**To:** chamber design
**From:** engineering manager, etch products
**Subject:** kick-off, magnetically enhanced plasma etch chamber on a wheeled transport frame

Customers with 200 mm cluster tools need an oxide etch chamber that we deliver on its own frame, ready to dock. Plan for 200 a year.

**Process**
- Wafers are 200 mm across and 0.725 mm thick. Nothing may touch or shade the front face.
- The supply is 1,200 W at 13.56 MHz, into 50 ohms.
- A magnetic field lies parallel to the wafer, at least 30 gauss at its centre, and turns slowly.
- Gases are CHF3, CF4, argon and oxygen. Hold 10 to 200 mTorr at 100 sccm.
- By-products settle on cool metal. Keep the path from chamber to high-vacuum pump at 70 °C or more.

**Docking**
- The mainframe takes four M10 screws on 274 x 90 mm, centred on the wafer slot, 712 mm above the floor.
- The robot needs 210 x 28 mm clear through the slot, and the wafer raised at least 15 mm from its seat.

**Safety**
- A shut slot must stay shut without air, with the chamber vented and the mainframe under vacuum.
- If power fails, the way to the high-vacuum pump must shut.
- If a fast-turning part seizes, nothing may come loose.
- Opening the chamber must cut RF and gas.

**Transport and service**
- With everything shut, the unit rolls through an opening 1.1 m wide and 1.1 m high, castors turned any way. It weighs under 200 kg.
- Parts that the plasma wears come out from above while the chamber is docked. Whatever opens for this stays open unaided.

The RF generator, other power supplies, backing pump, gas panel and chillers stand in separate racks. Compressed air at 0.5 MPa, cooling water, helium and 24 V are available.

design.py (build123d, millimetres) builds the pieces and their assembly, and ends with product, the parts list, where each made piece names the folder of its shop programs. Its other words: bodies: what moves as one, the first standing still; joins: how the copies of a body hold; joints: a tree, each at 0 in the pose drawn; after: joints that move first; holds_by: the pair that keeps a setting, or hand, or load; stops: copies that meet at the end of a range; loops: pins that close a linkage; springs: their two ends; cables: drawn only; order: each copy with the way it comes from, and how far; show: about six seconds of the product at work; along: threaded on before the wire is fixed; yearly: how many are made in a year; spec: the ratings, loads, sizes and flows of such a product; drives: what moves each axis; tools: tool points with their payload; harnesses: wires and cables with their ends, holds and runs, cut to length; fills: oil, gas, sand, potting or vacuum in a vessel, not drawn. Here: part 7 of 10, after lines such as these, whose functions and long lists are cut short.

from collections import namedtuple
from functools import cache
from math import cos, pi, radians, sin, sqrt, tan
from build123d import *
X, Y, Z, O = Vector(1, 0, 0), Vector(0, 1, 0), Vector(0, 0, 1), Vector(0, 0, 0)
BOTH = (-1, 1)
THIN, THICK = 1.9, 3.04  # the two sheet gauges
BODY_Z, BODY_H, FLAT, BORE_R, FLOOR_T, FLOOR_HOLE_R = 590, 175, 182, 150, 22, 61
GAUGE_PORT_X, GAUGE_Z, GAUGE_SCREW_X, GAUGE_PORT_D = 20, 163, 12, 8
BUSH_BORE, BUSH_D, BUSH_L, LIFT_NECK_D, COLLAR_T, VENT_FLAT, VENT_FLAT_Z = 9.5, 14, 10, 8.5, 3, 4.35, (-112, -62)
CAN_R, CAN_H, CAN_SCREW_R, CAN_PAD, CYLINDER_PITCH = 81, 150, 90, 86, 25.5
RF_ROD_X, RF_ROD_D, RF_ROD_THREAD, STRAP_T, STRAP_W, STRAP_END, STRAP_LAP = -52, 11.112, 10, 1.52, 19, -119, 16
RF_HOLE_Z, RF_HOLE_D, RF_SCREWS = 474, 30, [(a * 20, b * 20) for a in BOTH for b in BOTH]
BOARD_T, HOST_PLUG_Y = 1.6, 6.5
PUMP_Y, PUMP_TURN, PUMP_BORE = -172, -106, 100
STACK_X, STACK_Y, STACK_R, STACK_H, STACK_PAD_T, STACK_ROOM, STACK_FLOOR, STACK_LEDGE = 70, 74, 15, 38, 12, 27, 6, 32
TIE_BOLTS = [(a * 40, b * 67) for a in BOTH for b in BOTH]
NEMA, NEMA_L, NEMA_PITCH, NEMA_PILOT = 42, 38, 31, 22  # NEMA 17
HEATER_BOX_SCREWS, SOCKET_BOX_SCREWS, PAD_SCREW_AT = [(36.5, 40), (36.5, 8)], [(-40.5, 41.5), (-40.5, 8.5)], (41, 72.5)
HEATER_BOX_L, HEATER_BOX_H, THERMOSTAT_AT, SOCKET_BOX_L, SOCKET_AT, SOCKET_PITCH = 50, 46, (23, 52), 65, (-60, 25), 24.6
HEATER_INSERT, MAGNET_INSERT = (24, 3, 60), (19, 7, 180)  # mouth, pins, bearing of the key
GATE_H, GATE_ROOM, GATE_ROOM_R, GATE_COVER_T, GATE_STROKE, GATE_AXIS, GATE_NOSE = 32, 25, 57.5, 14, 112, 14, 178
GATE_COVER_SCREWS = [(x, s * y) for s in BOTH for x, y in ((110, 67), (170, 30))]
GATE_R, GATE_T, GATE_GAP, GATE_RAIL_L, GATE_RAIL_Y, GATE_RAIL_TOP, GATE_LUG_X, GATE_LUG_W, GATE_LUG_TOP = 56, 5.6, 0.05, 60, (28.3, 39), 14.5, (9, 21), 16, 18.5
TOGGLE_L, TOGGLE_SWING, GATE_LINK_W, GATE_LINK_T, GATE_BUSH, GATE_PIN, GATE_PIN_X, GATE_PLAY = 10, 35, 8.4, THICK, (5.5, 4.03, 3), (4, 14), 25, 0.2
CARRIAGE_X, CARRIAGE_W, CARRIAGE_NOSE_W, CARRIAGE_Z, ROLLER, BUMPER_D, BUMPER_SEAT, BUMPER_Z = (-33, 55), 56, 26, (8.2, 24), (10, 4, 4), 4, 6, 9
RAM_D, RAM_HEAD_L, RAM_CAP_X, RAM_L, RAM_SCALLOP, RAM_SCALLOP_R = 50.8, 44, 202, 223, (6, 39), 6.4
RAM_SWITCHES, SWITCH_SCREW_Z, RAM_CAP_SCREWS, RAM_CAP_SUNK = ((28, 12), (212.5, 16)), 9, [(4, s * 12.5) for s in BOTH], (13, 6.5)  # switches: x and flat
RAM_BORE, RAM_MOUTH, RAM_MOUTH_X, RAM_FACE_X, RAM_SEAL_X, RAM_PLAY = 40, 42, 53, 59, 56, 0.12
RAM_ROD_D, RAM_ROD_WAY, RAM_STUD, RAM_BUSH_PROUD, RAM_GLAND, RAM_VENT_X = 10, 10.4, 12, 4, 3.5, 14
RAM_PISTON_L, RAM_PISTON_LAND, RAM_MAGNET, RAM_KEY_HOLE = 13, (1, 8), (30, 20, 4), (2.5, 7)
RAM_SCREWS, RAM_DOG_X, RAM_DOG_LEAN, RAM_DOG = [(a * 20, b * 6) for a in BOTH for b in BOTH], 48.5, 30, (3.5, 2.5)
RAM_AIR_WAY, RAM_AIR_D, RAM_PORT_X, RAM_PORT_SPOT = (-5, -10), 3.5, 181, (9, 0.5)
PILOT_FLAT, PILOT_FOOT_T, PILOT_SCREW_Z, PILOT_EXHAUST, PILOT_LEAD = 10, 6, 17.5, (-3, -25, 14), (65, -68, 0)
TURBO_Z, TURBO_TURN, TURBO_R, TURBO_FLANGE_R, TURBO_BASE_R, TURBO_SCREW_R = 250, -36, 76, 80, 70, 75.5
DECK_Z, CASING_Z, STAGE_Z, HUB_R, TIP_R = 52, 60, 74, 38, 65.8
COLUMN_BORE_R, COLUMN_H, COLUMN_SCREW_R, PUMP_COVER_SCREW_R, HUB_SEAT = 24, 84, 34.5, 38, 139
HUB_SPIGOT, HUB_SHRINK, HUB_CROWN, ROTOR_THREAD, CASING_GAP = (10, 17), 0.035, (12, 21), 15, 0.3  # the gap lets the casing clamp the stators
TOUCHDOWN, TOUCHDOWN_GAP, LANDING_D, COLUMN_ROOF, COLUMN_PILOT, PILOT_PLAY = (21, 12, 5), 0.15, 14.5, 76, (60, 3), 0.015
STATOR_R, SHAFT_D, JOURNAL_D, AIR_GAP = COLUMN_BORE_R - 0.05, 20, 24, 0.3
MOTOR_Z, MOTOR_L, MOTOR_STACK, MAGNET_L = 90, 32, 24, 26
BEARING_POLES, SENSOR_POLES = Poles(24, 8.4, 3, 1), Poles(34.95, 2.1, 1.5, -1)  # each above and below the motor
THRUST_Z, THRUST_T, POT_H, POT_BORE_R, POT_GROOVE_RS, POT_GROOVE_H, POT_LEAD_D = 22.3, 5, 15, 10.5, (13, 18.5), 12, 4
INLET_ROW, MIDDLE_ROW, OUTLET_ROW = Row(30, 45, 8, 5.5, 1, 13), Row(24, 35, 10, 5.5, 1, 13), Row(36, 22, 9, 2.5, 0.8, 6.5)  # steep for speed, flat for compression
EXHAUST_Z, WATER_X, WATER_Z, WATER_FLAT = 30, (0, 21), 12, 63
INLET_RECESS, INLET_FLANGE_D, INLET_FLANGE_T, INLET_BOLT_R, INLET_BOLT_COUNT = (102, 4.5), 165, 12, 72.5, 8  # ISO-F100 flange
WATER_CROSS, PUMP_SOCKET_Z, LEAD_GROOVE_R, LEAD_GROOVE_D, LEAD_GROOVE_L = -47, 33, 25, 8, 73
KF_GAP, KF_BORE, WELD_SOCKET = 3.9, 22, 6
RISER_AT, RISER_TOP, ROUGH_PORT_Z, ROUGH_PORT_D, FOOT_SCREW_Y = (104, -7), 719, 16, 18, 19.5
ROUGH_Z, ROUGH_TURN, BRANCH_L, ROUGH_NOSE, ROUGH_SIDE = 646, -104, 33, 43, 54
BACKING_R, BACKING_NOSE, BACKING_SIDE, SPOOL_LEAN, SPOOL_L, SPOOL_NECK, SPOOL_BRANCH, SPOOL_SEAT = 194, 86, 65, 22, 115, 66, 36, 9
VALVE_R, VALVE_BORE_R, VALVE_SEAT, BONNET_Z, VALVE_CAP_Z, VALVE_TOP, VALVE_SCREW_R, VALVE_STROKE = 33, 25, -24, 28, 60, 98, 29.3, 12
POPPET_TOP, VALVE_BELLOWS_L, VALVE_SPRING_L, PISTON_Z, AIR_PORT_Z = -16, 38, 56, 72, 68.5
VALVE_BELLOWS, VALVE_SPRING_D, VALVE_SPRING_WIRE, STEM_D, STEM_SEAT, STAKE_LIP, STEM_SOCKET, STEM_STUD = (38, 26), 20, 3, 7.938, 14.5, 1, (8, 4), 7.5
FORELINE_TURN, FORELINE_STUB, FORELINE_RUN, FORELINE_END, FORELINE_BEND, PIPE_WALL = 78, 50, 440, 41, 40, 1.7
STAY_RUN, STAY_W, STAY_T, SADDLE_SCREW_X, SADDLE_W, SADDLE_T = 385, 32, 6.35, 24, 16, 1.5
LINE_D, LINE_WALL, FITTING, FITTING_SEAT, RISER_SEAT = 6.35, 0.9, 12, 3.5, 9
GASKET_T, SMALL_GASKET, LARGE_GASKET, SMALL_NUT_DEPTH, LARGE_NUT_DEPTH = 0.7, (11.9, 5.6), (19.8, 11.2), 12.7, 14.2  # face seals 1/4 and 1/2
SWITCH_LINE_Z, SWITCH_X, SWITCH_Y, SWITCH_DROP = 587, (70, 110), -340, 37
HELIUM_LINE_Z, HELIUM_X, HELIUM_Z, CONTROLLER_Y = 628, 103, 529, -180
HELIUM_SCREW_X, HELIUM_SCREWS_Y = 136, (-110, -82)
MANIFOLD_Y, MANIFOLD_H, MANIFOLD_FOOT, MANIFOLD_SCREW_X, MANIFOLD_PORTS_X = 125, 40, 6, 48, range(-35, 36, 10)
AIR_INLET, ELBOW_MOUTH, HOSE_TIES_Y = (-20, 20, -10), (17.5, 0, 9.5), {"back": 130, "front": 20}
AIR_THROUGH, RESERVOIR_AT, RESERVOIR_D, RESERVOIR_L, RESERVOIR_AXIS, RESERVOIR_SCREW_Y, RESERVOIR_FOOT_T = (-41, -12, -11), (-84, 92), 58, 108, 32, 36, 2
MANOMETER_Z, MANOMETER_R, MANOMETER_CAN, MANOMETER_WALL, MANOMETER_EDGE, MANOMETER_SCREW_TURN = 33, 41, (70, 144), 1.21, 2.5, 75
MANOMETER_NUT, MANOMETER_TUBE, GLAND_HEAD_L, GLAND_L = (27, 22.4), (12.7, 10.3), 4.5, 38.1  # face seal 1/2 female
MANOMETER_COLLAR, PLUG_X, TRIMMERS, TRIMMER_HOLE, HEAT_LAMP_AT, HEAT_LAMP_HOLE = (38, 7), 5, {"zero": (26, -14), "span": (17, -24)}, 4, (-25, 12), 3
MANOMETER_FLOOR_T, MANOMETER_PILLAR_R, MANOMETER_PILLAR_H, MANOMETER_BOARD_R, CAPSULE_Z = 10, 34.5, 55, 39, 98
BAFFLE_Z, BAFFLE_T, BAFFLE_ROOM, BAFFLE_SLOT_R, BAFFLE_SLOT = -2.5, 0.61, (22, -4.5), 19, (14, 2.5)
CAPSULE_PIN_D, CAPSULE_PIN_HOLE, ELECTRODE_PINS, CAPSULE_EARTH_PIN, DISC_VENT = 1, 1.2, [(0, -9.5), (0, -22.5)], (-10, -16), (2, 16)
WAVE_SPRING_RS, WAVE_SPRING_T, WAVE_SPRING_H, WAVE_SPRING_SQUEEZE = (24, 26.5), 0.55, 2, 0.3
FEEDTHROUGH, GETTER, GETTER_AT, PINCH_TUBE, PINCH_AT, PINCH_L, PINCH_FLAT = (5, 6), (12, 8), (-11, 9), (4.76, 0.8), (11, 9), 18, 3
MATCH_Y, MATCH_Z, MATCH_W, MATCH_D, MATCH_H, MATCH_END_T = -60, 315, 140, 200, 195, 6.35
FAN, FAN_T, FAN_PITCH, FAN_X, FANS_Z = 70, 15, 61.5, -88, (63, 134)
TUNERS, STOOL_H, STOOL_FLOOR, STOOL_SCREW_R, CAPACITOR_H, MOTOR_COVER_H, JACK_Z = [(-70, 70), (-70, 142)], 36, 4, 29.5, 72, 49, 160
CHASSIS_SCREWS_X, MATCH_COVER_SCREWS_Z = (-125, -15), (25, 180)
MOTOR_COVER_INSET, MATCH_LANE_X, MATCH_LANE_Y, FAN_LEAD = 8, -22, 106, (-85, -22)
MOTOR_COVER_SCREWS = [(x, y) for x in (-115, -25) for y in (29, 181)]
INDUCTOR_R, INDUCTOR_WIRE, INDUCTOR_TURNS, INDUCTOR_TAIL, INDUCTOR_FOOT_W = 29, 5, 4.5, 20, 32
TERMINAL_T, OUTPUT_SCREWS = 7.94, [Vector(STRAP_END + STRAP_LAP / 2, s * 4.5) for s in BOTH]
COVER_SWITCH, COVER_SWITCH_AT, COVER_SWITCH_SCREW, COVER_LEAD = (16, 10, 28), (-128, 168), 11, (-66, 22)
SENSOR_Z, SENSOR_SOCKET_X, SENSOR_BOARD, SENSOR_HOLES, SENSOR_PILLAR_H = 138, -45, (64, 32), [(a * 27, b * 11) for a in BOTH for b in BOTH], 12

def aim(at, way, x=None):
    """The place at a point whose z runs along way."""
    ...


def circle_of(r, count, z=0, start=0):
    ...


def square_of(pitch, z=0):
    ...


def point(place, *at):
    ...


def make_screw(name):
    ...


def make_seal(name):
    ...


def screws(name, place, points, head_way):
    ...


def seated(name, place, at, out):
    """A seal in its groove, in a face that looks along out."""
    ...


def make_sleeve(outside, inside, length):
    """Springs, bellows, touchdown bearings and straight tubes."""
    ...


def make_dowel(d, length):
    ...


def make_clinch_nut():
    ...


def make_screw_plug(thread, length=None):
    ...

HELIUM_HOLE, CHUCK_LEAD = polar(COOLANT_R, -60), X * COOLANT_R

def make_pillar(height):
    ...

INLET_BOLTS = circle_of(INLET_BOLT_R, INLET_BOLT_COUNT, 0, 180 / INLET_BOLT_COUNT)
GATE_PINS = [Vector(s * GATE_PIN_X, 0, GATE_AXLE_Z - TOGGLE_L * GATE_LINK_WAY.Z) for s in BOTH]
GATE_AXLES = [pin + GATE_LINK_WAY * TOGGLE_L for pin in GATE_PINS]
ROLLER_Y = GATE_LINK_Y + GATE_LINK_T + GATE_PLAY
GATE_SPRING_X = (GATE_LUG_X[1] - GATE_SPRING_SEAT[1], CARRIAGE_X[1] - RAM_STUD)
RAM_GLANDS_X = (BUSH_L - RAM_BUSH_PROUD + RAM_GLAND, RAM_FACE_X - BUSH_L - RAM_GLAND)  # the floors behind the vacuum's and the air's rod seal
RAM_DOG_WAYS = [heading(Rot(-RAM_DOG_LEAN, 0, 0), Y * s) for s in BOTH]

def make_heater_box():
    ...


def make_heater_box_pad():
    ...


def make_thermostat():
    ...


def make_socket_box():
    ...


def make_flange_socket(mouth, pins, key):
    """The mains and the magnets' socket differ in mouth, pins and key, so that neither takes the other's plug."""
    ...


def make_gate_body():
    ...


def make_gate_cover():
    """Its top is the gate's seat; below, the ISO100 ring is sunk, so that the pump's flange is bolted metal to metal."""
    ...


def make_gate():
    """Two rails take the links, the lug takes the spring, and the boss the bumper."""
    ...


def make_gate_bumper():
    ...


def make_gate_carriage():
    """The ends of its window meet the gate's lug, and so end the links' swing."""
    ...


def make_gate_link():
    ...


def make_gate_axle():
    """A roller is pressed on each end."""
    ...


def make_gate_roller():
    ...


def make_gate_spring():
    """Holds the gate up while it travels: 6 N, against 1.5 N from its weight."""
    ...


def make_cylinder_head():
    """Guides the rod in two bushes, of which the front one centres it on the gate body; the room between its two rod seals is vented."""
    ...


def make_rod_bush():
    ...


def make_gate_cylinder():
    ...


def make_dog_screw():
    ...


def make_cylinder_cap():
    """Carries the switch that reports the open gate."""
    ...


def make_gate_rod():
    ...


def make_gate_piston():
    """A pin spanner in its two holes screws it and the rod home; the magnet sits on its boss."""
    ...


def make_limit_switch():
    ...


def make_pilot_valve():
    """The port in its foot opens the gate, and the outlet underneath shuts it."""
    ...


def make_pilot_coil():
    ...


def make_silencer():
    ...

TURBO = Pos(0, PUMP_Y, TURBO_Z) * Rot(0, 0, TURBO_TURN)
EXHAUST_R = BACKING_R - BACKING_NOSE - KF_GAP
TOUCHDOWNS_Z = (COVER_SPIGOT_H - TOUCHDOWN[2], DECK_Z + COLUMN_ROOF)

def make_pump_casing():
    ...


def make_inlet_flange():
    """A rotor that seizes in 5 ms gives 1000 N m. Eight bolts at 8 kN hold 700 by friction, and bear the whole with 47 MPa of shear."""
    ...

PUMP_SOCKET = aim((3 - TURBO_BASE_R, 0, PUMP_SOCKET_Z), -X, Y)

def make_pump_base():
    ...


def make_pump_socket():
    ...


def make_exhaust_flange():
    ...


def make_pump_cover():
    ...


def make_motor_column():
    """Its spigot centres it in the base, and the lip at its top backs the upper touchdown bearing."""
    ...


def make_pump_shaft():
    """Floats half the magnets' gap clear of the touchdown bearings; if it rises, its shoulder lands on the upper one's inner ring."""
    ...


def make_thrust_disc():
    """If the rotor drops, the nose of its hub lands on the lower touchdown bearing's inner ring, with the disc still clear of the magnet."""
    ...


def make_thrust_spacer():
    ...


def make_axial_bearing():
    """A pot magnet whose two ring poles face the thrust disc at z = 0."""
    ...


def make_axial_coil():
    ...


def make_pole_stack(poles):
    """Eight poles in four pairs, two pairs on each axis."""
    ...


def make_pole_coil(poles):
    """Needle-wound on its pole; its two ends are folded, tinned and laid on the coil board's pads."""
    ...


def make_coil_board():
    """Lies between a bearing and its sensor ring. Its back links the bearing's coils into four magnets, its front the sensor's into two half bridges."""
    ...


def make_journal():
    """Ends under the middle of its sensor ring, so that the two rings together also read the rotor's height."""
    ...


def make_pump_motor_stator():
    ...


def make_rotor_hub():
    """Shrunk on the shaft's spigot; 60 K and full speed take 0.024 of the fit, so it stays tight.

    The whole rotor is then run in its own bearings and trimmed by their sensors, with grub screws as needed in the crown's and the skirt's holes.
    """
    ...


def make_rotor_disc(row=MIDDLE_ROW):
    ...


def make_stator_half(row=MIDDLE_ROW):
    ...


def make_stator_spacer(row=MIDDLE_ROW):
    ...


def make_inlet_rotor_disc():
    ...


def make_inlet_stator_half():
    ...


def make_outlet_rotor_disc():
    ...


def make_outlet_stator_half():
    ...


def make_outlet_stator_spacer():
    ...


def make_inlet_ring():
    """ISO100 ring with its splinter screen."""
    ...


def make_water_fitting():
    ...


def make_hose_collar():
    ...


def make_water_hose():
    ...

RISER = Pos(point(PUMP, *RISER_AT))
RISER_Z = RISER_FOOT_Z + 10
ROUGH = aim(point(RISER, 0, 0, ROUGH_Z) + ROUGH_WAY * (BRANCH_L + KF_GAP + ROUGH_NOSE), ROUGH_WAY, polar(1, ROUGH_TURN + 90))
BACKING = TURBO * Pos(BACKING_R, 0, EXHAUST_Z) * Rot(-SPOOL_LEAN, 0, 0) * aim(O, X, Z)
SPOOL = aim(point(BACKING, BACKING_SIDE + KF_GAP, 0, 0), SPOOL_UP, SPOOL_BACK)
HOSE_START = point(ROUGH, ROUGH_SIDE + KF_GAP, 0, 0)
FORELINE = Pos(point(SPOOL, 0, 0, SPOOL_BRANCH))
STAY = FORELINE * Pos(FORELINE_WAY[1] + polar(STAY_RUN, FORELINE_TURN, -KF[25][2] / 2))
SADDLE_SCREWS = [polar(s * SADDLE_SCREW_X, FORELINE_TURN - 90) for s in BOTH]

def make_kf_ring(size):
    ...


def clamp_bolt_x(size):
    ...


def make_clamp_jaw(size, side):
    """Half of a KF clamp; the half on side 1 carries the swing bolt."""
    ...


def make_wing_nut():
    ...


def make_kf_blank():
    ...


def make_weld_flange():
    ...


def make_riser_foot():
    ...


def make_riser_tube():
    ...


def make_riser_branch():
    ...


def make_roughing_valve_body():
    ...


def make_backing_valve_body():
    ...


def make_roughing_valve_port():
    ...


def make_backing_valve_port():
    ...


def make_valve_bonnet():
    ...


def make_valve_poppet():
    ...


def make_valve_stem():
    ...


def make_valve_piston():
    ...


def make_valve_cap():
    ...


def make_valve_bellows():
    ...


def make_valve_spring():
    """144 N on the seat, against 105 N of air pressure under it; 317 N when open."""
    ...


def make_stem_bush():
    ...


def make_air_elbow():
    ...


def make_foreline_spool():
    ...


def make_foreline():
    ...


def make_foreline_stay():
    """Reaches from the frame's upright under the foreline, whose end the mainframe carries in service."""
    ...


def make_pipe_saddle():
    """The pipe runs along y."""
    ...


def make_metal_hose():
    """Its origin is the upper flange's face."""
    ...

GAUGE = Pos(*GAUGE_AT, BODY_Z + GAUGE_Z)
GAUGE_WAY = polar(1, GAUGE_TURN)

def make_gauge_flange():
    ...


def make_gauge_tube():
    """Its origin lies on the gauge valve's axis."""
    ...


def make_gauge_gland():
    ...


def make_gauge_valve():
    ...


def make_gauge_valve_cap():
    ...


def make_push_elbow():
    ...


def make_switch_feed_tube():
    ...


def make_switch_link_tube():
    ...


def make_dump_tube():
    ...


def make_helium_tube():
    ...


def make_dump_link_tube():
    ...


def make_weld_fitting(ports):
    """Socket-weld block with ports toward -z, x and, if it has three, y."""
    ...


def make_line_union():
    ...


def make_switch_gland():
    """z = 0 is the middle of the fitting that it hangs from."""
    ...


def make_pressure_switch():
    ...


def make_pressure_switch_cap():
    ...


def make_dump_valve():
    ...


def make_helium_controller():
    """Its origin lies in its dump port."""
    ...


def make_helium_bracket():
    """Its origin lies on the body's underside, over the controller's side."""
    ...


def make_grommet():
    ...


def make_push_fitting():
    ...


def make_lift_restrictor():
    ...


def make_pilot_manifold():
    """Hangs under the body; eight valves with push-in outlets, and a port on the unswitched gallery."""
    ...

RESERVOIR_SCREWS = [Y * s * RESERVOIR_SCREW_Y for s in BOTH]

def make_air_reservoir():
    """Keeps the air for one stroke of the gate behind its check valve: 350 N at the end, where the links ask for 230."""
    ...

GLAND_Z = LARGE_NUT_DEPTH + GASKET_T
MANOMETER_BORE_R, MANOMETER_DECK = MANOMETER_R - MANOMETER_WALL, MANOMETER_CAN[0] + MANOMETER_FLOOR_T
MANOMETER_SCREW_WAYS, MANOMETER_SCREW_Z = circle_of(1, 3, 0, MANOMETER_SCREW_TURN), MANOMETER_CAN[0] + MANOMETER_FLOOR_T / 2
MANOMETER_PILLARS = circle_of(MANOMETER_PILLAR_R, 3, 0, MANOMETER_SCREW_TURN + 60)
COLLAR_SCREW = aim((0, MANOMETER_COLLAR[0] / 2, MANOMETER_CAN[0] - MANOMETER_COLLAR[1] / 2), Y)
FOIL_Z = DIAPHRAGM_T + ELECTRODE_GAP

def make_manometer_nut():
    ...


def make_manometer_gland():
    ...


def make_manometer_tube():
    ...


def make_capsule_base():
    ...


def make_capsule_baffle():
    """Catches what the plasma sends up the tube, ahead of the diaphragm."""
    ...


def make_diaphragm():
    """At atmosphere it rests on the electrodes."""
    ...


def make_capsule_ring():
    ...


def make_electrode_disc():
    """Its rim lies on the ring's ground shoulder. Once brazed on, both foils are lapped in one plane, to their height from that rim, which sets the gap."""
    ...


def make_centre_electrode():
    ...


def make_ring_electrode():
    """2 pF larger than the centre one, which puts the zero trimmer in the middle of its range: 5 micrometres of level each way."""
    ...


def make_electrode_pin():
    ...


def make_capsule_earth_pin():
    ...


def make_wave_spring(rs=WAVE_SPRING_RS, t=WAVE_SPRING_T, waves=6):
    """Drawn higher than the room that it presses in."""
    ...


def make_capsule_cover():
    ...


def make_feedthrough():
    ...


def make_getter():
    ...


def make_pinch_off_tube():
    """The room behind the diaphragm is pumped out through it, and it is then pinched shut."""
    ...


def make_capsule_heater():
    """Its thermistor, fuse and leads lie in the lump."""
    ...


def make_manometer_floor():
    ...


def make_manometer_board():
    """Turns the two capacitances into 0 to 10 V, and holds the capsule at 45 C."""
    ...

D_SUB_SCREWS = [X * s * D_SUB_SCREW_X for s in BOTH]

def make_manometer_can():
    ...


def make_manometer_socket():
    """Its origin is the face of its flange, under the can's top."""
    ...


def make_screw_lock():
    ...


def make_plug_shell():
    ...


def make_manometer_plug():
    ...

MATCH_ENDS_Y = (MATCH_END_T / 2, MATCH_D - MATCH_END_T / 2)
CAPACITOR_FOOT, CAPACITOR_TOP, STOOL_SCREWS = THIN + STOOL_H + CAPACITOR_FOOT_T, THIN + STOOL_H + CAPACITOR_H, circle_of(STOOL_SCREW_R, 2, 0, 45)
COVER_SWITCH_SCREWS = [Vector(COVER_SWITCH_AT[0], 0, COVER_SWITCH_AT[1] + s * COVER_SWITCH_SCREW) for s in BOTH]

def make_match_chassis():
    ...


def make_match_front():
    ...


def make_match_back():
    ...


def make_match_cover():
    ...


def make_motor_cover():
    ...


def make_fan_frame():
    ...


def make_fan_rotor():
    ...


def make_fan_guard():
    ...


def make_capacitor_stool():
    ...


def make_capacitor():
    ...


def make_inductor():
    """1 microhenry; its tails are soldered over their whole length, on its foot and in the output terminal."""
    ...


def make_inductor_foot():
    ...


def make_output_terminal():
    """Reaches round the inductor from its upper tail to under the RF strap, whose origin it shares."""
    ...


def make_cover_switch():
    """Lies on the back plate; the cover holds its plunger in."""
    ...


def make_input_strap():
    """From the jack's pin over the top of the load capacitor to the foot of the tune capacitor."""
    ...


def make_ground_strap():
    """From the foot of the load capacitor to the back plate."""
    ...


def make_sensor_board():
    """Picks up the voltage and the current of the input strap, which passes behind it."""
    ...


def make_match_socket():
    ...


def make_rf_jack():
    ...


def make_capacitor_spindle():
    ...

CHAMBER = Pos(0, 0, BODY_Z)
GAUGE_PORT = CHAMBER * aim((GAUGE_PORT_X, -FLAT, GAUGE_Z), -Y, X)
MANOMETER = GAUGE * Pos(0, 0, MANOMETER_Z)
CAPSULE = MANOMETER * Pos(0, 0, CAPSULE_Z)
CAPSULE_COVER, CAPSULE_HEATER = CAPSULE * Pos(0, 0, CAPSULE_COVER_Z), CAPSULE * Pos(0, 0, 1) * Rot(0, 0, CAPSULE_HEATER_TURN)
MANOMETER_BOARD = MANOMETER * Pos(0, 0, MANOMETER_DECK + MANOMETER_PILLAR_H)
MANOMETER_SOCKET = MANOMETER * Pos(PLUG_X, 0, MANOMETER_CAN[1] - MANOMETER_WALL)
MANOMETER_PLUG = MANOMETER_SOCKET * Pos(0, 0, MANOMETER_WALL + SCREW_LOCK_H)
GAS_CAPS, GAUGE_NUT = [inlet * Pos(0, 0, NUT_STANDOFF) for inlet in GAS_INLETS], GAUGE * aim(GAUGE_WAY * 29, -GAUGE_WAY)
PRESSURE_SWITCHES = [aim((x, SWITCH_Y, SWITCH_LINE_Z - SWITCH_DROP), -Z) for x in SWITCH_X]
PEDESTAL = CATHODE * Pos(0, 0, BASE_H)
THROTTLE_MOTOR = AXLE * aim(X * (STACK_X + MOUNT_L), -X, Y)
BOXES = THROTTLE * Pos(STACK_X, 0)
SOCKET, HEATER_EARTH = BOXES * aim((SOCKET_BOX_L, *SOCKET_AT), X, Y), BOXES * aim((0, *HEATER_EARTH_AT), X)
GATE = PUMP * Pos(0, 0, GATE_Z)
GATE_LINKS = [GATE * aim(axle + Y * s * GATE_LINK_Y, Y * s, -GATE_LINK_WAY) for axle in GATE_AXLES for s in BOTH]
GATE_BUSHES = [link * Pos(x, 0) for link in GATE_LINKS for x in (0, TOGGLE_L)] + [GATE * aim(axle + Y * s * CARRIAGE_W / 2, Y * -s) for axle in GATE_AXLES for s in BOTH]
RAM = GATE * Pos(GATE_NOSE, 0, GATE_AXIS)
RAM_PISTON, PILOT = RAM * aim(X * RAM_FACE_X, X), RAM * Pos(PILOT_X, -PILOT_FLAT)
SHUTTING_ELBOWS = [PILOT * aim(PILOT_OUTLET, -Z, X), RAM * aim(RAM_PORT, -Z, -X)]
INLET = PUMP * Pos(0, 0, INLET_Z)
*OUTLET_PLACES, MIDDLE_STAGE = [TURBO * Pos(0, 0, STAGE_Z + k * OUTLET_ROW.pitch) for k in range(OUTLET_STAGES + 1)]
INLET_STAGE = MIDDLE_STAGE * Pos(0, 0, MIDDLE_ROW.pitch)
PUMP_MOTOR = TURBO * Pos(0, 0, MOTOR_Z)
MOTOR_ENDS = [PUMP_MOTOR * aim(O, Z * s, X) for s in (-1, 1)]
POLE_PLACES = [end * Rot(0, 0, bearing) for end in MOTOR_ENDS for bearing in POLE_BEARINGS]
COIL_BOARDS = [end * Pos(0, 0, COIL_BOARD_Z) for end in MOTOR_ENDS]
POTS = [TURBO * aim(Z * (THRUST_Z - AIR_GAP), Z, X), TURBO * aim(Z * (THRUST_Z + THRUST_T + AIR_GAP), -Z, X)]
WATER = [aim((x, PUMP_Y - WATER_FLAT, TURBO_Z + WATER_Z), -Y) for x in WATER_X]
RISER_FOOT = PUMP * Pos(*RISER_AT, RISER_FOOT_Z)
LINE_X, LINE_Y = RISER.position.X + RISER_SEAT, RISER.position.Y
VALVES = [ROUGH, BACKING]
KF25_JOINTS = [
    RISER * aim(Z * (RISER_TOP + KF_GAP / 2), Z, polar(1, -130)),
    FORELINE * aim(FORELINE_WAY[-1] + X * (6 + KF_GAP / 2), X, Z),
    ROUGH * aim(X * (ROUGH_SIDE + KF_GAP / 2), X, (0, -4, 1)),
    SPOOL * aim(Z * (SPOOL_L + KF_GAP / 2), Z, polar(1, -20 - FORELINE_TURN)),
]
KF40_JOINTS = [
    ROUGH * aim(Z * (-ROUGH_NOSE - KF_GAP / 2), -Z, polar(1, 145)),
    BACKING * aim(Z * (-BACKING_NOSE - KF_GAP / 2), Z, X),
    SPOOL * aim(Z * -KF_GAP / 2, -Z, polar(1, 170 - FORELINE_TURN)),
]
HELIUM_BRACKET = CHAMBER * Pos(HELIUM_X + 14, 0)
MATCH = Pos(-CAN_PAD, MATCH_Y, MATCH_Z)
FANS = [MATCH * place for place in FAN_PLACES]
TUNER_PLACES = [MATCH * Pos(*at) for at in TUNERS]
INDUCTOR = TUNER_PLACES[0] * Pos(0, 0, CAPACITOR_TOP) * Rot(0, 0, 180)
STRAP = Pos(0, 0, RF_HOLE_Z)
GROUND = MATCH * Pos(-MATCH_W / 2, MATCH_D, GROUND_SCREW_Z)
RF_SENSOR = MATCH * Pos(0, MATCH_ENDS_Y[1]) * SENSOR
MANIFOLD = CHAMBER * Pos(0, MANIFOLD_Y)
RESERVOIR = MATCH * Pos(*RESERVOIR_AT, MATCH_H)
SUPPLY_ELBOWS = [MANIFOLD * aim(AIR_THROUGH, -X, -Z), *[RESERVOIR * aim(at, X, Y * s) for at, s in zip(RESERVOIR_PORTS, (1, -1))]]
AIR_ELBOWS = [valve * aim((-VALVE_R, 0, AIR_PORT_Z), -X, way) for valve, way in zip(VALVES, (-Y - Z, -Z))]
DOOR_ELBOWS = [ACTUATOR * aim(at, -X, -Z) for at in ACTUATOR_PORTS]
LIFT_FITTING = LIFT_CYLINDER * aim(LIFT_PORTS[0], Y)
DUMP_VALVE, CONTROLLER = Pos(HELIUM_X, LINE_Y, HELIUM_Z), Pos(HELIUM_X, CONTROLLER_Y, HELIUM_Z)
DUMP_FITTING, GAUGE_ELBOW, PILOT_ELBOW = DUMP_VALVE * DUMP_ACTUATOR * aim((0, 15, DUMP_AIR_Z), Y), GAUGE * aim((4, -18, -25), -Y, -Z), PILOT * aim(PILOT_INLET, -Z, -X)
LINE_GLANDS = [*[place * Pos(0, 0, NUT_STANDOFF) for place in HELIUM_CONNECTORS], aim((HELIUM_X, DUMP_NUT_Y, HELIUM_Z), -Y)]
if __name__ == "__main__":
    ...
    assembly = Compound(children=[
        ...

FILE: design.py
        BOXES * make_heater_box(),  # Heater box-1
        BOXES * Pos(0, 0, HEATER_BOX_H) * make_heater_box_pad(),  # Heater box pad-1
        BOXES * Pos(*THERMOSTAT_AT, HEATER_BOX_H + 1.5) * make_thermostat(),  # Thermostat-1
        BOXES * make_socket_box(),  # Socket box-1
        *screws("Box screw", BOXES, [(24, y, z) for y, z in HEATER_BOX_SCREWS + SOCKET_BOX_SCREWS], X),  # Screw M3x30
        SOCKET * make_flange_socket(*HEATER_INSERT),  # Heater socket-1
        *screws("Socket screw", SOCKET, square_of(SOCKET_PITCH, 2), Z),  # Button screw M3x8
        GATE * make_gate_body(),  # Gate body-1
        GATE * make_gate_cover(),  # Gate cover-1
        seated("Gate cover seal", GATE, X * GATE_STROKE / 2, Z),  # Gate cover seal-1
        *screws("Gate cover screw", GATE, [(x, y, 4.5 - GATE_COVER_T) for x, y in GATE_COVER_SCREWS], -Z),  # Gate cover screw
        *screws("Tie bolt", GATE, [(x, y, 6.5 - GATE_COVER_T) for x, y in TIE_BOLTS], -Z),  # Tie bolt
        GATE * make_gate(),  # Gate-1
        seated("Gate seal", GATE, Z * GATE_GAP, -Z),  # Gate seal-1
        GATE * aim((1 - GATE_R, 0, BUMPER_Z), -X) * make_gate_bumper(),  # Gate bumper-1
        *[GATE * aim(pin + Y * s * GATE_RAIL_Y[0], Y * s) * make_dowel(*GATE_PIN) for pin in GATE_PINS for s in BOTH],  # Gate pin
        *[place * make_gate_link() for place in GATE_LINKS],  # Gate link
        *[place * make_sleeve(*GATE_BUSH) for place in GATE_BUSHES],  # Gate bush
        GATE * make_gate_carriage(),  # Gate carriage-1
        *[GATE * aim(axle, Y) * make_gate_axle() for axle in GATE_AXLES],  # Gate axle
        *[GATE * aim(axle + Y * s * ROLLER_Y, Y * s) * make_gate_roller() for axle in GATE_AXLES for s in BOTH],  # Gate roller
        GATE * aim((GATE_SPRING_X[0], 0, GATE_AXIS), X) * make_gate_spring(),  # Gate spring-1
        RAM * make_gate_rod(),  # Gate rod-1
        RAM * make_cylinder_head(),  # Cylinder head-1
        seated("Cylinder head seal", RAM, O, -X),  # Cylinder head seal-1
        *screws("Cylinder head screw", RAM, [(RAM_SCALLOP[0], y, z) for y, z in RAM_SCREWS], X),  # Cylinder head screw
        *[RAM * aim(X * (x + s * RAM_GLAND / 2), X) * make_seal("Rod seal") for x, s in zip(RAM_GLANDS_X, BOTH)],  # Rod seal
        *[RAM * aim(X * (x + s * RAM_GLAND), X * s) * make_rod_bush() for x, s in zip(RAM_GLANDS_X, BOTH)],  # Rod bush
        RAM * aim(X * RAM_SEAL_X, X) * make_seal("Cylinder seal"),  # Cylinder seal-1
        RAM_PISTON * make_gate_piston(),  # Gate piston-1
        RAM_PISTON * Pos(0, 0, sum(RAM_PISTON_LAND) / 2) * make_seal("Gate piston seal"),  # Gate piston seal-1
        RAM_PISTON * Pos(0, 0, RAM_PISTON_LAND[1]) * make_sleeve(*RAM_MAGNET),  # Piston magnet-1
        RAM * make_gate_cylinder(),  # Gate cylinder-1
        *[RAM * aim(X * RAM_DOG_X + out * RAM_MOUTH / 2, out) * make_dog_screw() for out in RAM_DOG_WAYS],  # Cylinder set screw
        RAM * make_cylinder_cap(),  # Cylinder cap-1
        *screws("Cylinder cap screw", RAM, [(RAM_L - RAM_CAP_SUNK[1], y, z) for y, z in RAM_CAP_SCREWS], X),  # Screw M6x25
        *[RAM * Pos(*at) * make_limit_switch() for at in RAM_SWITCHES],  # Limit switch
        *screws("Limit switch screw", RAM, [(x, flat + 11, s * SWITCH_SCREW_Z) for x, flat in RAM_SWITCHES for s in BOTH], Y),  # Limit switch screw
        seated("Pilot seal", PILOT, Z * RAM_AIR_WAY[1], -Y),  # Pilot seal-1
        PILOT * make_pilot_valve(),  # Pilot valve-1
        PILOT * make_pilot_coil(),  # Pilot coil-1
        PILOT * Pos(PILOT_EXHAUST) * make_silencer(),  # Silencer-1
        *screws("Pilot screw", PILOT, [(0, -PILOT_FOOT_T, s * PILOT_SCREW_Z) for s in BOTH], -Y),  # Screw M3x10
        *screws("Motor screw", THROTTLE_MOTOR, square_of(NEMA_PITCH, 6), Z),  # Screw M3x10

        INLET * Pos(0, 0, KF_GAP / 2) * make_inlet_ring(),  # Inlet ring-1
        INLET * Pos(0, 0, KF_GAP / 2) * make_seal("Inlet seal"),  # Inlet seal-1
        *screws("Inlet bolt", INLET * Pos(0, 0, -INLET_FLANGE_T), INLET_BOLTS, -Z),  # Inlet bolt
        TURBO * make_pump_casing(),  # Pump casing-1
        INLET * make_inlet_flange(),  # Inlet flange-1
        TURBO * make_pump_base(),  # Pump base-1
        TURBO * Pos(0, 0, CASING_Z + 6) * make_seal("Casing seal"),  # Casing seal-1

        *screws("Casing screw", TURBO, circle_of(TURBO_SCREW_R, 6, DECK_Z, 30), -Z),  # Screw M5x16
        TURBO * aim((EXHAUST_R, 0, EXHAUST_Z), X) * make_exhaust_flange(),  # Exhaust flange-1
        TURBO * make_pump_cover(),  # Pump cover-1
        seated("Pump cover seal", TURBO, O, Z),  # Pump cover seal-1
        *screws("Pump cover screw", TURBO, circle_of(PUMP_COVER_SCREW_R, 4, -6, 45), -Z),  # Screw M4x12
        TURBO * Pos(0, 0, DECK_Z) * make_motor_column(),  # Motor column-1
        *screws("Column screw", TURBO, circle_of(COLUMN_SCREW_R, 4, DECK_Z + 6, 45), Z),  # Column screw
        *[TURBO * Pos(0, 0, z) * make_sleeve(*TOUCHDOWN) for z in TOUCHDOWNS_Z],  # Touchdown bearing
        *[pot * make_axial_bearing() for pot in POTS],  # Axial bearing
        *[pot * make_axial_coil() for pot in POTS],  # Axial coil
        *[end * Pos(0, 0, BEARING_POLES.offset) * make_pole_stack(BEARING_POLES) for end in MOTOR_ENDS],  # Radial bearing
        *[pole * Pos(0, 0, BEARING_POLES.offset) * make_pole_coil(BEARING_POLES) for pole in POLE_PLACES],  # Radial coil
        *[end * Pos(0, 0, SENSOR_POLES.offset) * make_pole_stack(SENSOR_POLES) for end in MOTOR_ENDS],  # Sensor ring
        *[pole * Pos(0, 0, SENSOR_POLES.offset) * make_pole_coil(SENSOR_POLES) for pole in POLE_PLACES],  # Sensor coil
        *[place * make_coil_board() for place in COIL_BOARDS],  # Coil board
        *[end * Pos(0, 0, MAGNET_L / 2) * make_journal() for end in MOTOR_ENDS],  # Journal
        PUMP_MOTOR * make_pump_motor_stator(),  # Pump motor stator-1
        PUMP_MOTOR * Pos(0, 0, -MAGNET_L / 2) * make_sleeve(JOURNAL_D, SHAFT_D + 0.04, MAGNET_L),  # Pump motor magnet-1
        TURBO * make_pump_shaft(),  # Pump shaft-1
        TURBO * Pos(0, 0, THRUST_Z) * make_thrust_disc(),  # Thrust disc-1
        POTS[0] * make_thrust_spacer(),  # Thrust spacer-1
        TURBO * make_rotor_hub(),  # Rotor hub-1
        *screws("Rotor screw", TURBO, [Z * (HUB_SEAT + HUB_CROWN[1])], Z),  # Locking screw M6x16
        *[stage * make_outlet_rotor_disc() for stage in OUTLET_PLACES],  # Outlet rotor disc
        MIDDLE_STAGE * make_rotor_disc(),  # Rotor disc-1
        INLET_STAGE * make_inlet_rotor_disc(),  # Inlet rotor disc-1
        *[stage * Rot(0, 0, turn) * make_outlet_stator_half() for stage in OUTLET_PLACES for turn in (0, 180)],  # Outlet stator half
        *[MIDDLE_STAGE * Rot(0, 0, turn) * make_stator_half() for turn in (0, 180)],  # Stator half
        *[INLET_STAGE * Rot(0, 0, turn) * make_inlet_stator_half() for turn in (0, 180)],  # Inlet stator half
        *[stage * Pos(0, 0, OUTLET_ROW.height) * make_outlet_stator_spacer() for stage in OUTLET_PLACES],  # Outlet stator spacer
        *[stage * Pos(0, 0, MIDDLE_ROW.height) * make_stator_spacer() for stage in (MIDDLE_STAGE, INLET_STAGE)],  # Stator spacer
        *[port * make_water_fitting() for port in WATER],  # Water fitting
        *[port * Pos(0, 0, 88) * make_hose_collar() for port in WATER],  # Hose collar
        *[Pos(point(port, 0, 0, 89)) * make_water_hose() for port in WATER],  # Water hose
        aim((-44, PUMP_Y + WATER_CROSS, TURBO_Z + WATER_Z), -X) * make_screw_plug(8),  # Channel plug-8
        TURBO * PUMP_SOCKET * make_pump_socket(),  # Pump socket-1
        seated("Socket seal", TURBO * PUMP_SOCKET, O, Z),  # Socket seal-1
        *screws("Socket screw", TURBO * PUMP_SOCKET, square_of(SOCKET_PITCH, 2), Z),  # Button screw M3x8

        RISER_FOOT * make_riser_foot(),  # Riser foot-1
        seated("Riser seal", RISER_FOOT, X * (STACK_X - RISER_AT[0]), -X),  # Riser seal-1
        *screws("Riser screw", RISER_FOOT, [(16, s * FOOT_SCREW_Y, 0) for s in BOTH], X),  # Riser screw
        RISER * Pos(0, 0, RISER_Z) * make_riser_tube(),  # Riser tube-1
        ROUGH * Pos(0, 0, -ROUGH_NOSE - KF_GAP) * make_riser_branch(),  # Riser branch-1
        *[joint * Pos(0, 0, -KF_GAP / 2) * make_weld_flange() for joint in KF25_JOINTS[:2] + KF25_JOINTS[3:]],  # Weld flange
        *[joint * aim(Z * KF_GAP / 2, -Z) * make_kf_blank() for joint in KF25_JOINTS[:2]],  # KF25 blank
        *[joint * make_kf_ring(25) for joint in KF25_JOINTS],  # KF25 ring
        *[joint * make_clamp_jaw(25, 1) for joint in KF25_JOINTS],  # KF25 clamp
        *[joint * make_clamp_jaw(25, -1) for joint in KF25_JOINTS],  # KF25 clamp jaw
        *[joint * make_kf_ring(40) for joint in KF40_JOINTS],  # KF40 ring
        *[joint * make_clamp_jaw(40, 1) for joint in KF40_JOINTS],  # KF40 clamp
        *[joint * make_clamp_jaw(40, -1) for joint in KF40_JOINTS],  # KF40 clamp jaw
        *[joint * aim((clamp_bolt_x(size), -9, 0), -Y, X) * make_wing_nut() for size, joints in ((25, KF25_JOINTS), (40, KF40_JOINTS)) for joint in joints],  # Wing nut
        ROUGH * make_roughing_valve_body(),  # Roughing valve body-1
        ROUGH * aim(X * ROUGH_SIDE, X) * make_roughing_valve_port(),  # Roughing valve port-1
        BACKING * make_backing_valve_body(),  # Backing valve body-1
        BACKING * aim(X * BACKING_SIDE, X) * make_backing_valve_port(),  # Backing valve port-1
        *[valve * make_valve_bonnet() for valve in VALVES],  # Valve bonnet
        *[valve * Pos(0, 0, BONNET_Z - 3) * make_seal("Bonnet seal") for valve in VALVES],  # Bonnet seal
        *[screw for valve in VALVES for screw in screws("Bonnet screw", valve, circle_of(VALVE_SCREW_R, 4, VALVE_CAP_Z - 8, 30), Z)],  # Screw M3x30
        *[valve * make_valve_poppet() for valve in VALVES],  # Valve poppet
        *[valve * make_valve_stem() for valve in VALVES],  # Valve stem
        *[seated("Poppet seal", valve, Z * VALVE_SEAT, -Z) for valve in VALVES],  # Poppet seal
        *[valve * Pos(0, 0, VALVE_CAP_Z + 5 - (STEM_SEAT + BUSH_L + STAKE_LIP) / 2) * make_seal("Stem seal") for valve in VALVES],  # Stem seal
        *[valve * Pos(0, 0, VALVE_CAP_Z + 5 - BUSH_L - STAKE_LIP) * make_stem_bush() for valve in VALVES],  # Stem bush
        *[valve * Pos(0, 0, POPPET_TOP) * make_valve_bellows() for valve in VALVES],  # Valve bellows
        *[valve * Pos(0, 0, POPPET_TOP) * make_valve_spring() for valve in VALVES],  # Valve spring
        *[valve * Pos(0, 0, PISTON_Z) * make_valve_piston() for valve in VALVES],  # Valve piston
        *[valve * Pos(0, 0, PISTON_Z + 4) * make_seal("Piston seal") for valve in VALVES],  # Piston seal
        *[valve * make_valve_cap() for valve in VALVES],  # Valve cap
        *[valve * Pos(0, 0, VALVE_CAP_Z + 2.5) * make_seal("Valve cap seal") for valve in VALVES],  # Valve cap seal
        *[screw for valve in VALVES for screw in screws("Valve cap screw", valve, circle_of(VALVE_SCREW_R, 4, VALVE_TOP - 2.5, 45), Z)],  # Valve cap screw
        *[place * make_air_elbow() for place in AIR_ELBOWS],  # Air elbow
        SPOOL * make_foreline_spool(),  # Foreline spool-1
        FORELINE * make_foreline(),  # Foreline-1
        STAY * make_foreline_stay(),  # Foreline stay-1
        STAY * Rot(0, 0, FORELINE_TURN - 90) * make_pipe_saddle(),  # Pipe saddle-1
        *screws("Saddle screw", STAY, [at + Z * SADDLE_T for at in SADDLE_SCREWS], Z),  # Screw M5x8
        Pos(HOSE_START) * make_metal_hose(),  # Metal hose-1

        seated("Gauge seal", GAUGE_PORT, O, Z),  # Gauge seal-1
        seated("Gauge seal", PEDESTAL, CHUCK_LEAD, Z),  # Gauge seal-2
        GAUGE_PORT * make_gauge_flange(),  # Gauge flange-1
        *screws("Gauge screw", GAUGE_PORT, [(s * GAUGE_SCREW_X, 0, 6) for s in BOTH], Z),  # Screw M4x12
        GAUGE * make_gauge_tube(),  # Gauge tube-1
        GAUGE * aim(GAUGE_WAY * 32, -GAUGE_WAY) * make_gauge_gland(),  # Gauge gland-1
        GAUGE * make_gauge_valve(),  # Gauge valve-1
        GAUGE * Pos(0, 0, -51) * make_gauge_valve_cap(),  # Gauge valve cap-1
        GAUGE_ELBOW * make_push_elbow(),  # Push elbow-1
        aim((LINE_X, LINE_Y, SWITCH_LINE_Z), X) * make_switch_feed_tube(),  # Switch feed tube-1
        aim((SWITCH_X[0], LINE_Y, SWITCH_LINE_Z), Y, -X) * make_weld_fitting(2),  # Weld elbow-1
        aim((SWITCH_X[0], LINE_Y - FITTING_SEAT, SWITCH_LINE_Z), -Y) * make_line_union(),  # Line union-1
        Pos(SWITCH_X[0], SWITCH_Y, SWITCH_LINE_Z) * make_weld_fitting(3),  # Weld tribow-1
        aim((SWITCH_X[0] + FITTING_SEAT, SWITCH_Y, SWITCH_LINE_Z), X) * make_switch_link_tube(),  # Switch link tube-1
        aim((SWITCH_X[1], SWITCH_Y, SWITCH_LINE_Z), Z, -X) * make_weld_fitting(2),  # Weld elbow-2
        *[aim((x, SWITCH_Y, SWITCH_LINE_Z), -Z) * make_switch_gland() for x in SWITCH_X],  # Switch gland
        *[place * make_pressure_switch() for place in PRESSURE_SWITCHES],  # Pressure switch
        *[place * make_pressure_switch_cap() for place in PRESSURE_SWITCHES],  # Pressure switch cap
        *[nut * Pos(0, 0, SMALL_NUT_DEPTH) * make_sleeve(*SMALL_GASKET, GASKET_T) for nut in (GAS_CAPS[0], GAUGE_NUT, *PRESSURE_SWITCHES, GAS_CAPS[1], *LINE_GLANDS)],  # Face seal gasket
        aim((LINE_X, LINE_Y, HELIUM_LINE_Z), X) * make_dump_tube(),  # Dump tube-1
        aim((HELIUM_X, LINE_Y, HELIUM_LINE_Z), Z, -X) * make_weld_fitting(2),  # Weld elbow-3
        Pos(HELIUM_X, LINE_Y, HELIUM_Z + 11) * make_helium_tube(),  # Helium tube-1
        aim((HELIUM_X, LINE_Y + 11, HELIUM_Z), Y) * make_dump_link_tube(),  # Dump link tube-1
        DUMP_VALVE * make_dump_valve(),  # Dump valve-1
        CONTROLLER * make_helium_controller(),  # Helium controller-1
        HELIUM_BRACKET * make_helium_bracket(),  # Helium bracket-1
        *screws("Helium screw", HELIUM_BRACKET, [(THICK, y, HELIUM_Z - BODY_Z) for y in HELIUM_SCREWS_Y], X),  # Screw M4x10
        *screws("Helium screw", CHAMBER, [(HELIUM_SCREW_X, y, -THICK) for y in HELIUM_SCREWS_Y], -Z),  # Screw M4x10

        MANOMETER * Pos(0, 0, LARGE_NUT_DEPTH) * make_sleeve(*LARGE_GASKET, GASKET_T),  # Manometer gasket-1
        MANOMETER * make_manometer_nut(),  # Manometer nut-1
        MANOMETER * Pos(0, 0, GLAND_Z) * make_manometer_gland(),  # Manometer gland-1
        MANOMETER * Pos(0, 0, GLAND_Z + GLAND_L) * make_manometer_tube(),  # Manometer tube-1
        CAPSULE * make_capsule_base(),  # Capsule base-1
        CAPSULE * Pos(0, 0, BAFFLE_Z) * make_capsule_baffle(),  # Capsule baffle-1
        CAPSULE * make_diaphragm(),  # Diaphragm-1
        CAPSULE * make_capsule_ring(),  # Capsule ring-1
        CAPSULE * make_electrode_disc(),  # Electrode disc-1
        CAPSULE * Pos(0, 0, FOIL_Z) * make_centre_electrode(),  # Centre electrode-1
        CAPSULE * Pos(0, 0, FOIL_Z) * make_ring_electrode(),  # Ring electrode-1
        *[CAPSULE * Pos(*at) * make_electrode_pin() for at in ELECTRODE_PINS],  # Electrode pin
        CAPSULE_COVER * Pos(0, 0, -WAVE_SPRING_H / 2) * make_wave_spring(),  # Wave spring-1
        CAPSULE_COVER * make_capsule_cover(),  # Capsule cover-1
        *[CAPSULE_COVER * Pos(*at) * make_feedthrough() for at in ELECTRODE_PINS],  # Feedthrough
        CAPSULE * Pos(*CAPSULE_EARTH_PIN) * make_capsule_earth_pin(),  # Capsule earth pin-1
        CAPSULE_COVER * Pos(*GETTER_AT) * make_getter(),  # Getter-1
        CAPSULE_COVER * Pos(*PINCH_AT) * make_pinch_off_tube(),  # Pinch-off tube-1
        CAPSULE_HEATER * make_capsule_heater(),  # Capsule heater-1
        MANOMETER * make_manometer_floor(),  # Manometer floor-1
        MANOMETER * COLLAR_SCREW * Pos(0, 0, 12 + (MANOMETER_TUBE[0] - MANOMETER_COLLAR[0]) / 2) * make_screw_plug(4, 12),  # Collar set screw-1
        *[MANOMETER * Pos(at + Z * MANOMETER_DECK) * make_pillar(MANOMETER_PILLAR_H) for at in MANOMETER_PILLARS],  # Manometer pillar
        MANOMETER_BOARD * make_manometer_board(),  # Manometer board-1
        *screws("Cover screw", MANOMETER_BOARD, [at + Z * BOARD_T for at in MANOMETER_PILLARS], Z),  # Cover screw
        MANOMETER_SOCKET * make_manometer_socket(),  # Manometer socket-1
        MANOMETER * make_manometer_can(),  # Manometer can-1
        *[MANOMETER * aim(out * MANOMETER_R + Z * MANOMETER_SCREW_Z, out) * make_screw("Manometer screw") for out in MANOMETER_SCREW_WAYS],  # Manometer screw
        *[MANOMETER_SOCKET * Pos(at + Z * MANOMETER_WALL) * make_screw_lock() for at in D_SUB_SCREWS],  # Screw lock
        MANOMETER_PLUG * make_plug_shell(),  # Plug shell-1
        MANOMETER_PLUG * make_manometer_plug(),  # Manometer plug-1
        *screws("Plug screw", MANOMETER_PLUG, [at + Z * 1.6 for at in D_SUB_SCREWS], Z),  # Plug screw

        MATCH * make_match_chassis(),  # Match chassis-1
        MATCH * Pos(0, MATCH_ENDS_Y[0]) * make_match_front(),  # Match front-1
        MATCH * Pos(0, MATCH_ENDS_Y[1]) * make_match_back(),  # Match back-1
        *[screw for z, way in ((0, -Z), (MATCH_H, Z)) for screw in screws("Chassis screw", MATCH, [(x, y, z) for x in CHASSIS_SCREWS_X for y in MATCH_ENDS_Y], way)],  # Button screw M3x8
        *screws("Match screw", Pos(-CAN_PAD - THIN, 0, RF_HOLE_Z), [(0, y, z) for y, z in RF_SCREWS], -X),  # Match screw
        MATCH * Pos(-MATCH_W, 0) * make_match_cover(),  # Match cover-1
        *screws("Chassis screw", MATCH, [(-MATCH_W, y, z) for y in MATCH_ENDS_Y for z in MATCH_COVER_SCREWS_Z], -X),  # Button screw M3x8
        MATCH * make_motor_cover(),  # Motor cover-1
        *screws("Motor cover screw", MATCH, [(x, y, THIN) for x, y in MOTOR_COVER_SCREWS], Z),  # Motor cover screw
        *[fan * Pos(0, 0, -MATCH_END_T) * make_fan_frame() for fan in FANS],  # Fan frame
        *[fan * Pos(0, 0, -MATCH_END_T) * make_fan_rotor() for fan in FANS],  # Fan rotor
        *[fan * make_fan_guard() for fan in FANS],  # Fan guard
        *[screw for fan in FANS for screw in screws("Fan screw", fan, square_of(FAN_PITCH, 1.6), Z)],  # Fan screw
        *[place * Pos(0, 0, THIN) * make_capacitor_stool() for place in TUNER_PLACES],  # Capacitor stool
        *[screw for place in TUNER_PLACES for screw in screws("Motor screw", place, square_of(NEMA_PITCH, THIN + 4), Z)],  # Screw M3x10
        *[place * Pos(0, 0, THIN + STOOL_H) * make_capacitor() for place in TUNER_PLACES],  # Capacitor
        *[place * Pos(0, 0, THIN + STOOL_H) * make_capacitor_spindle() for place in TUNER_PLACES],  # Capacitor spindle
        *[place * Pos(at + Z * CAPACITOR_FOOT) * make_screw("Capacitor screw") for place in TUNER_PLACES for at in STOOL_SCREWS],  # Screw M3x14
        *[place * Pos(0, STOOL_SCREW_R, CAPACITOR_FOOT + STRAP_T) * make_screw("Foot screw") for place in TUNER_PLACES],  # Foot screw
        INDUCTOR * make_inductor_foot(),  # Inductor foot-1
        INDUCTOR * Pos(0, 0, STRAP_T + INDUCTOR_WIRE / 2) * make_inductor(),  # Inductor-1
        STRAP * make_output_terminal(),  # Output terminal-1
        *screws("Output screw", STRAP * Pos(0, 0, STRAP_T), OUTPUT_SCREWS, Z),  # Screw M4x10
        *screws("Terminal screw", INDUCTOR, [Z * STRAP_T], Z),  # Terminal screw
        MATCH * Pos(0, MATCH_D - MATCH_END_T) * make_cover_switch(),  # Cover switch-1
        *screws("Cover switch screw", MATCH * Pos(0, MATCH_D), COVER_SWITCH_SCREWS, Y),  # Cover switch screw
        MATCH * aim((-MATCH_W / 2, MATCH_D, JACK_Z), Y) * make_rf_jack(),  # RF jack-1
        MATCH * aim((MATCH_LANE_X, MATCH_D, JACK_Z), Y) * make_match_socket(),  # Match socket-1
        MATCH * aim((SENSOR_SOCKET_X, MATCH_D, JACK_Z), Y) * make_match_socket(),  # Sensor socket-1
        MATCH * Pos(-MATCH_W / 2, 0) * make_input_strap(),  # Input strap-1
        *screws("Terminal screw", TUNER_PLACES[1], [Z * (CAPACITOR_TOP + STRAP_T)], Z),  # Terminal screw

        MATCH * Pos(-MATCH_W / 2, 0) * make_ground_strap(),  # Ground strap-1
        GROUND * aim(Y * (-MATCH_END_T - STRAP_T), -Y) * make_clinch_nut(),  # Panel nut-13
        *[MATCH * aim((x, y, -THIN), -Z) * make_clinch_nut() for x, y in MOTOR_COVER_SCREWS],  # Panel nut
        *screws("Ground screw", GROUND, [O], Y),  # Button screw M4x14
        *[RF_SENSOR * Pos(*at) * make_pillar(SENSOR_PILLAR_H) for at in SENSOR_HOLES],  # Sensor pillar
        RF_SENSOR * Pos(0, 0, SENSOR_PILLAR_H) * make_sensor_board(),  # Sensor board-1
        *screws("Cover screw", RF_SENSOR, [(*at, SENSOR_PILLAR_H + BOARD_T) for at in SENSOR_HOLES], Z),  # Cover screw
        *screws("Cover screw", BOXES, [(*PAD_SCREW_AT, HEATER_BOX_H + 1.5)], Z),  # Cover screw
        MATCH * Pos(MATCH_LANE_X, MATCH_LANE_Y) * make_grommet(),  # Grommet-5
        MATCH * aim((FAN_LEAD[0], MOTOR_COVER_INSET - THIN / 2, FAN_LEAD[1]), Y) * make_grommet(),  # Grommet-6
        MATCH * Pos(*COVER_LEAD, -MOTOR_COVER_H) * make_grommet(),  # Grommet-7

        MANIFOLD * make_pilot_manifold(),  # Pilot manifold-1
        *screws("Manifold screw", MANIFOLD, [(s * MANIFOLD_SCREW_X, 0, -MANIFOLD_FOOT) for s in BOTH], -Z),  # Screw M4x12
        DOOR_ELBOWS[0] * make_push_elbow(),  # Push elbow-2
        DOOR_ELBOWS[1] * make_push_elbow(),  # Push elbow-3
        MANIFOLD * aim(AIR_INLET, Y, -Z) * make_push_elbow(),  # Push elbow-4
        PILOT_ELBOW * make_push_elbow(),  # Push elbow-5
        SHUTTING_ELBOWS[0] * make_push_elbow(),  # Push elbow-6
        SHUTTING_ELBOWS[1] * make_push_elbow(),  # Push elbow-7
        *[place * make_push_elbow() for place in SUPPLY_ELBOWS],  # Push elbow
        RESERVOIR * make_air_reservoir(),  # Air reservoir-1
        *[RESERVOIR * aim(at - Z * THIN, -Z) * make_clinch_nut() for at in RESERVOIR_SCREWS],  # Panel nut
        *screws("Reservoir screw", RESERVOIR, [at + Z * RESERVOIR_FOOT_T for at in RESERVOIR_SCREWS], Z),  # Button screw M4x8
        LIFT_FITTING * make_lift_restrictor(),  # Lift restrictor-1
        DUMP_FITTING * make_push_fitting(),  # Push fitting-1
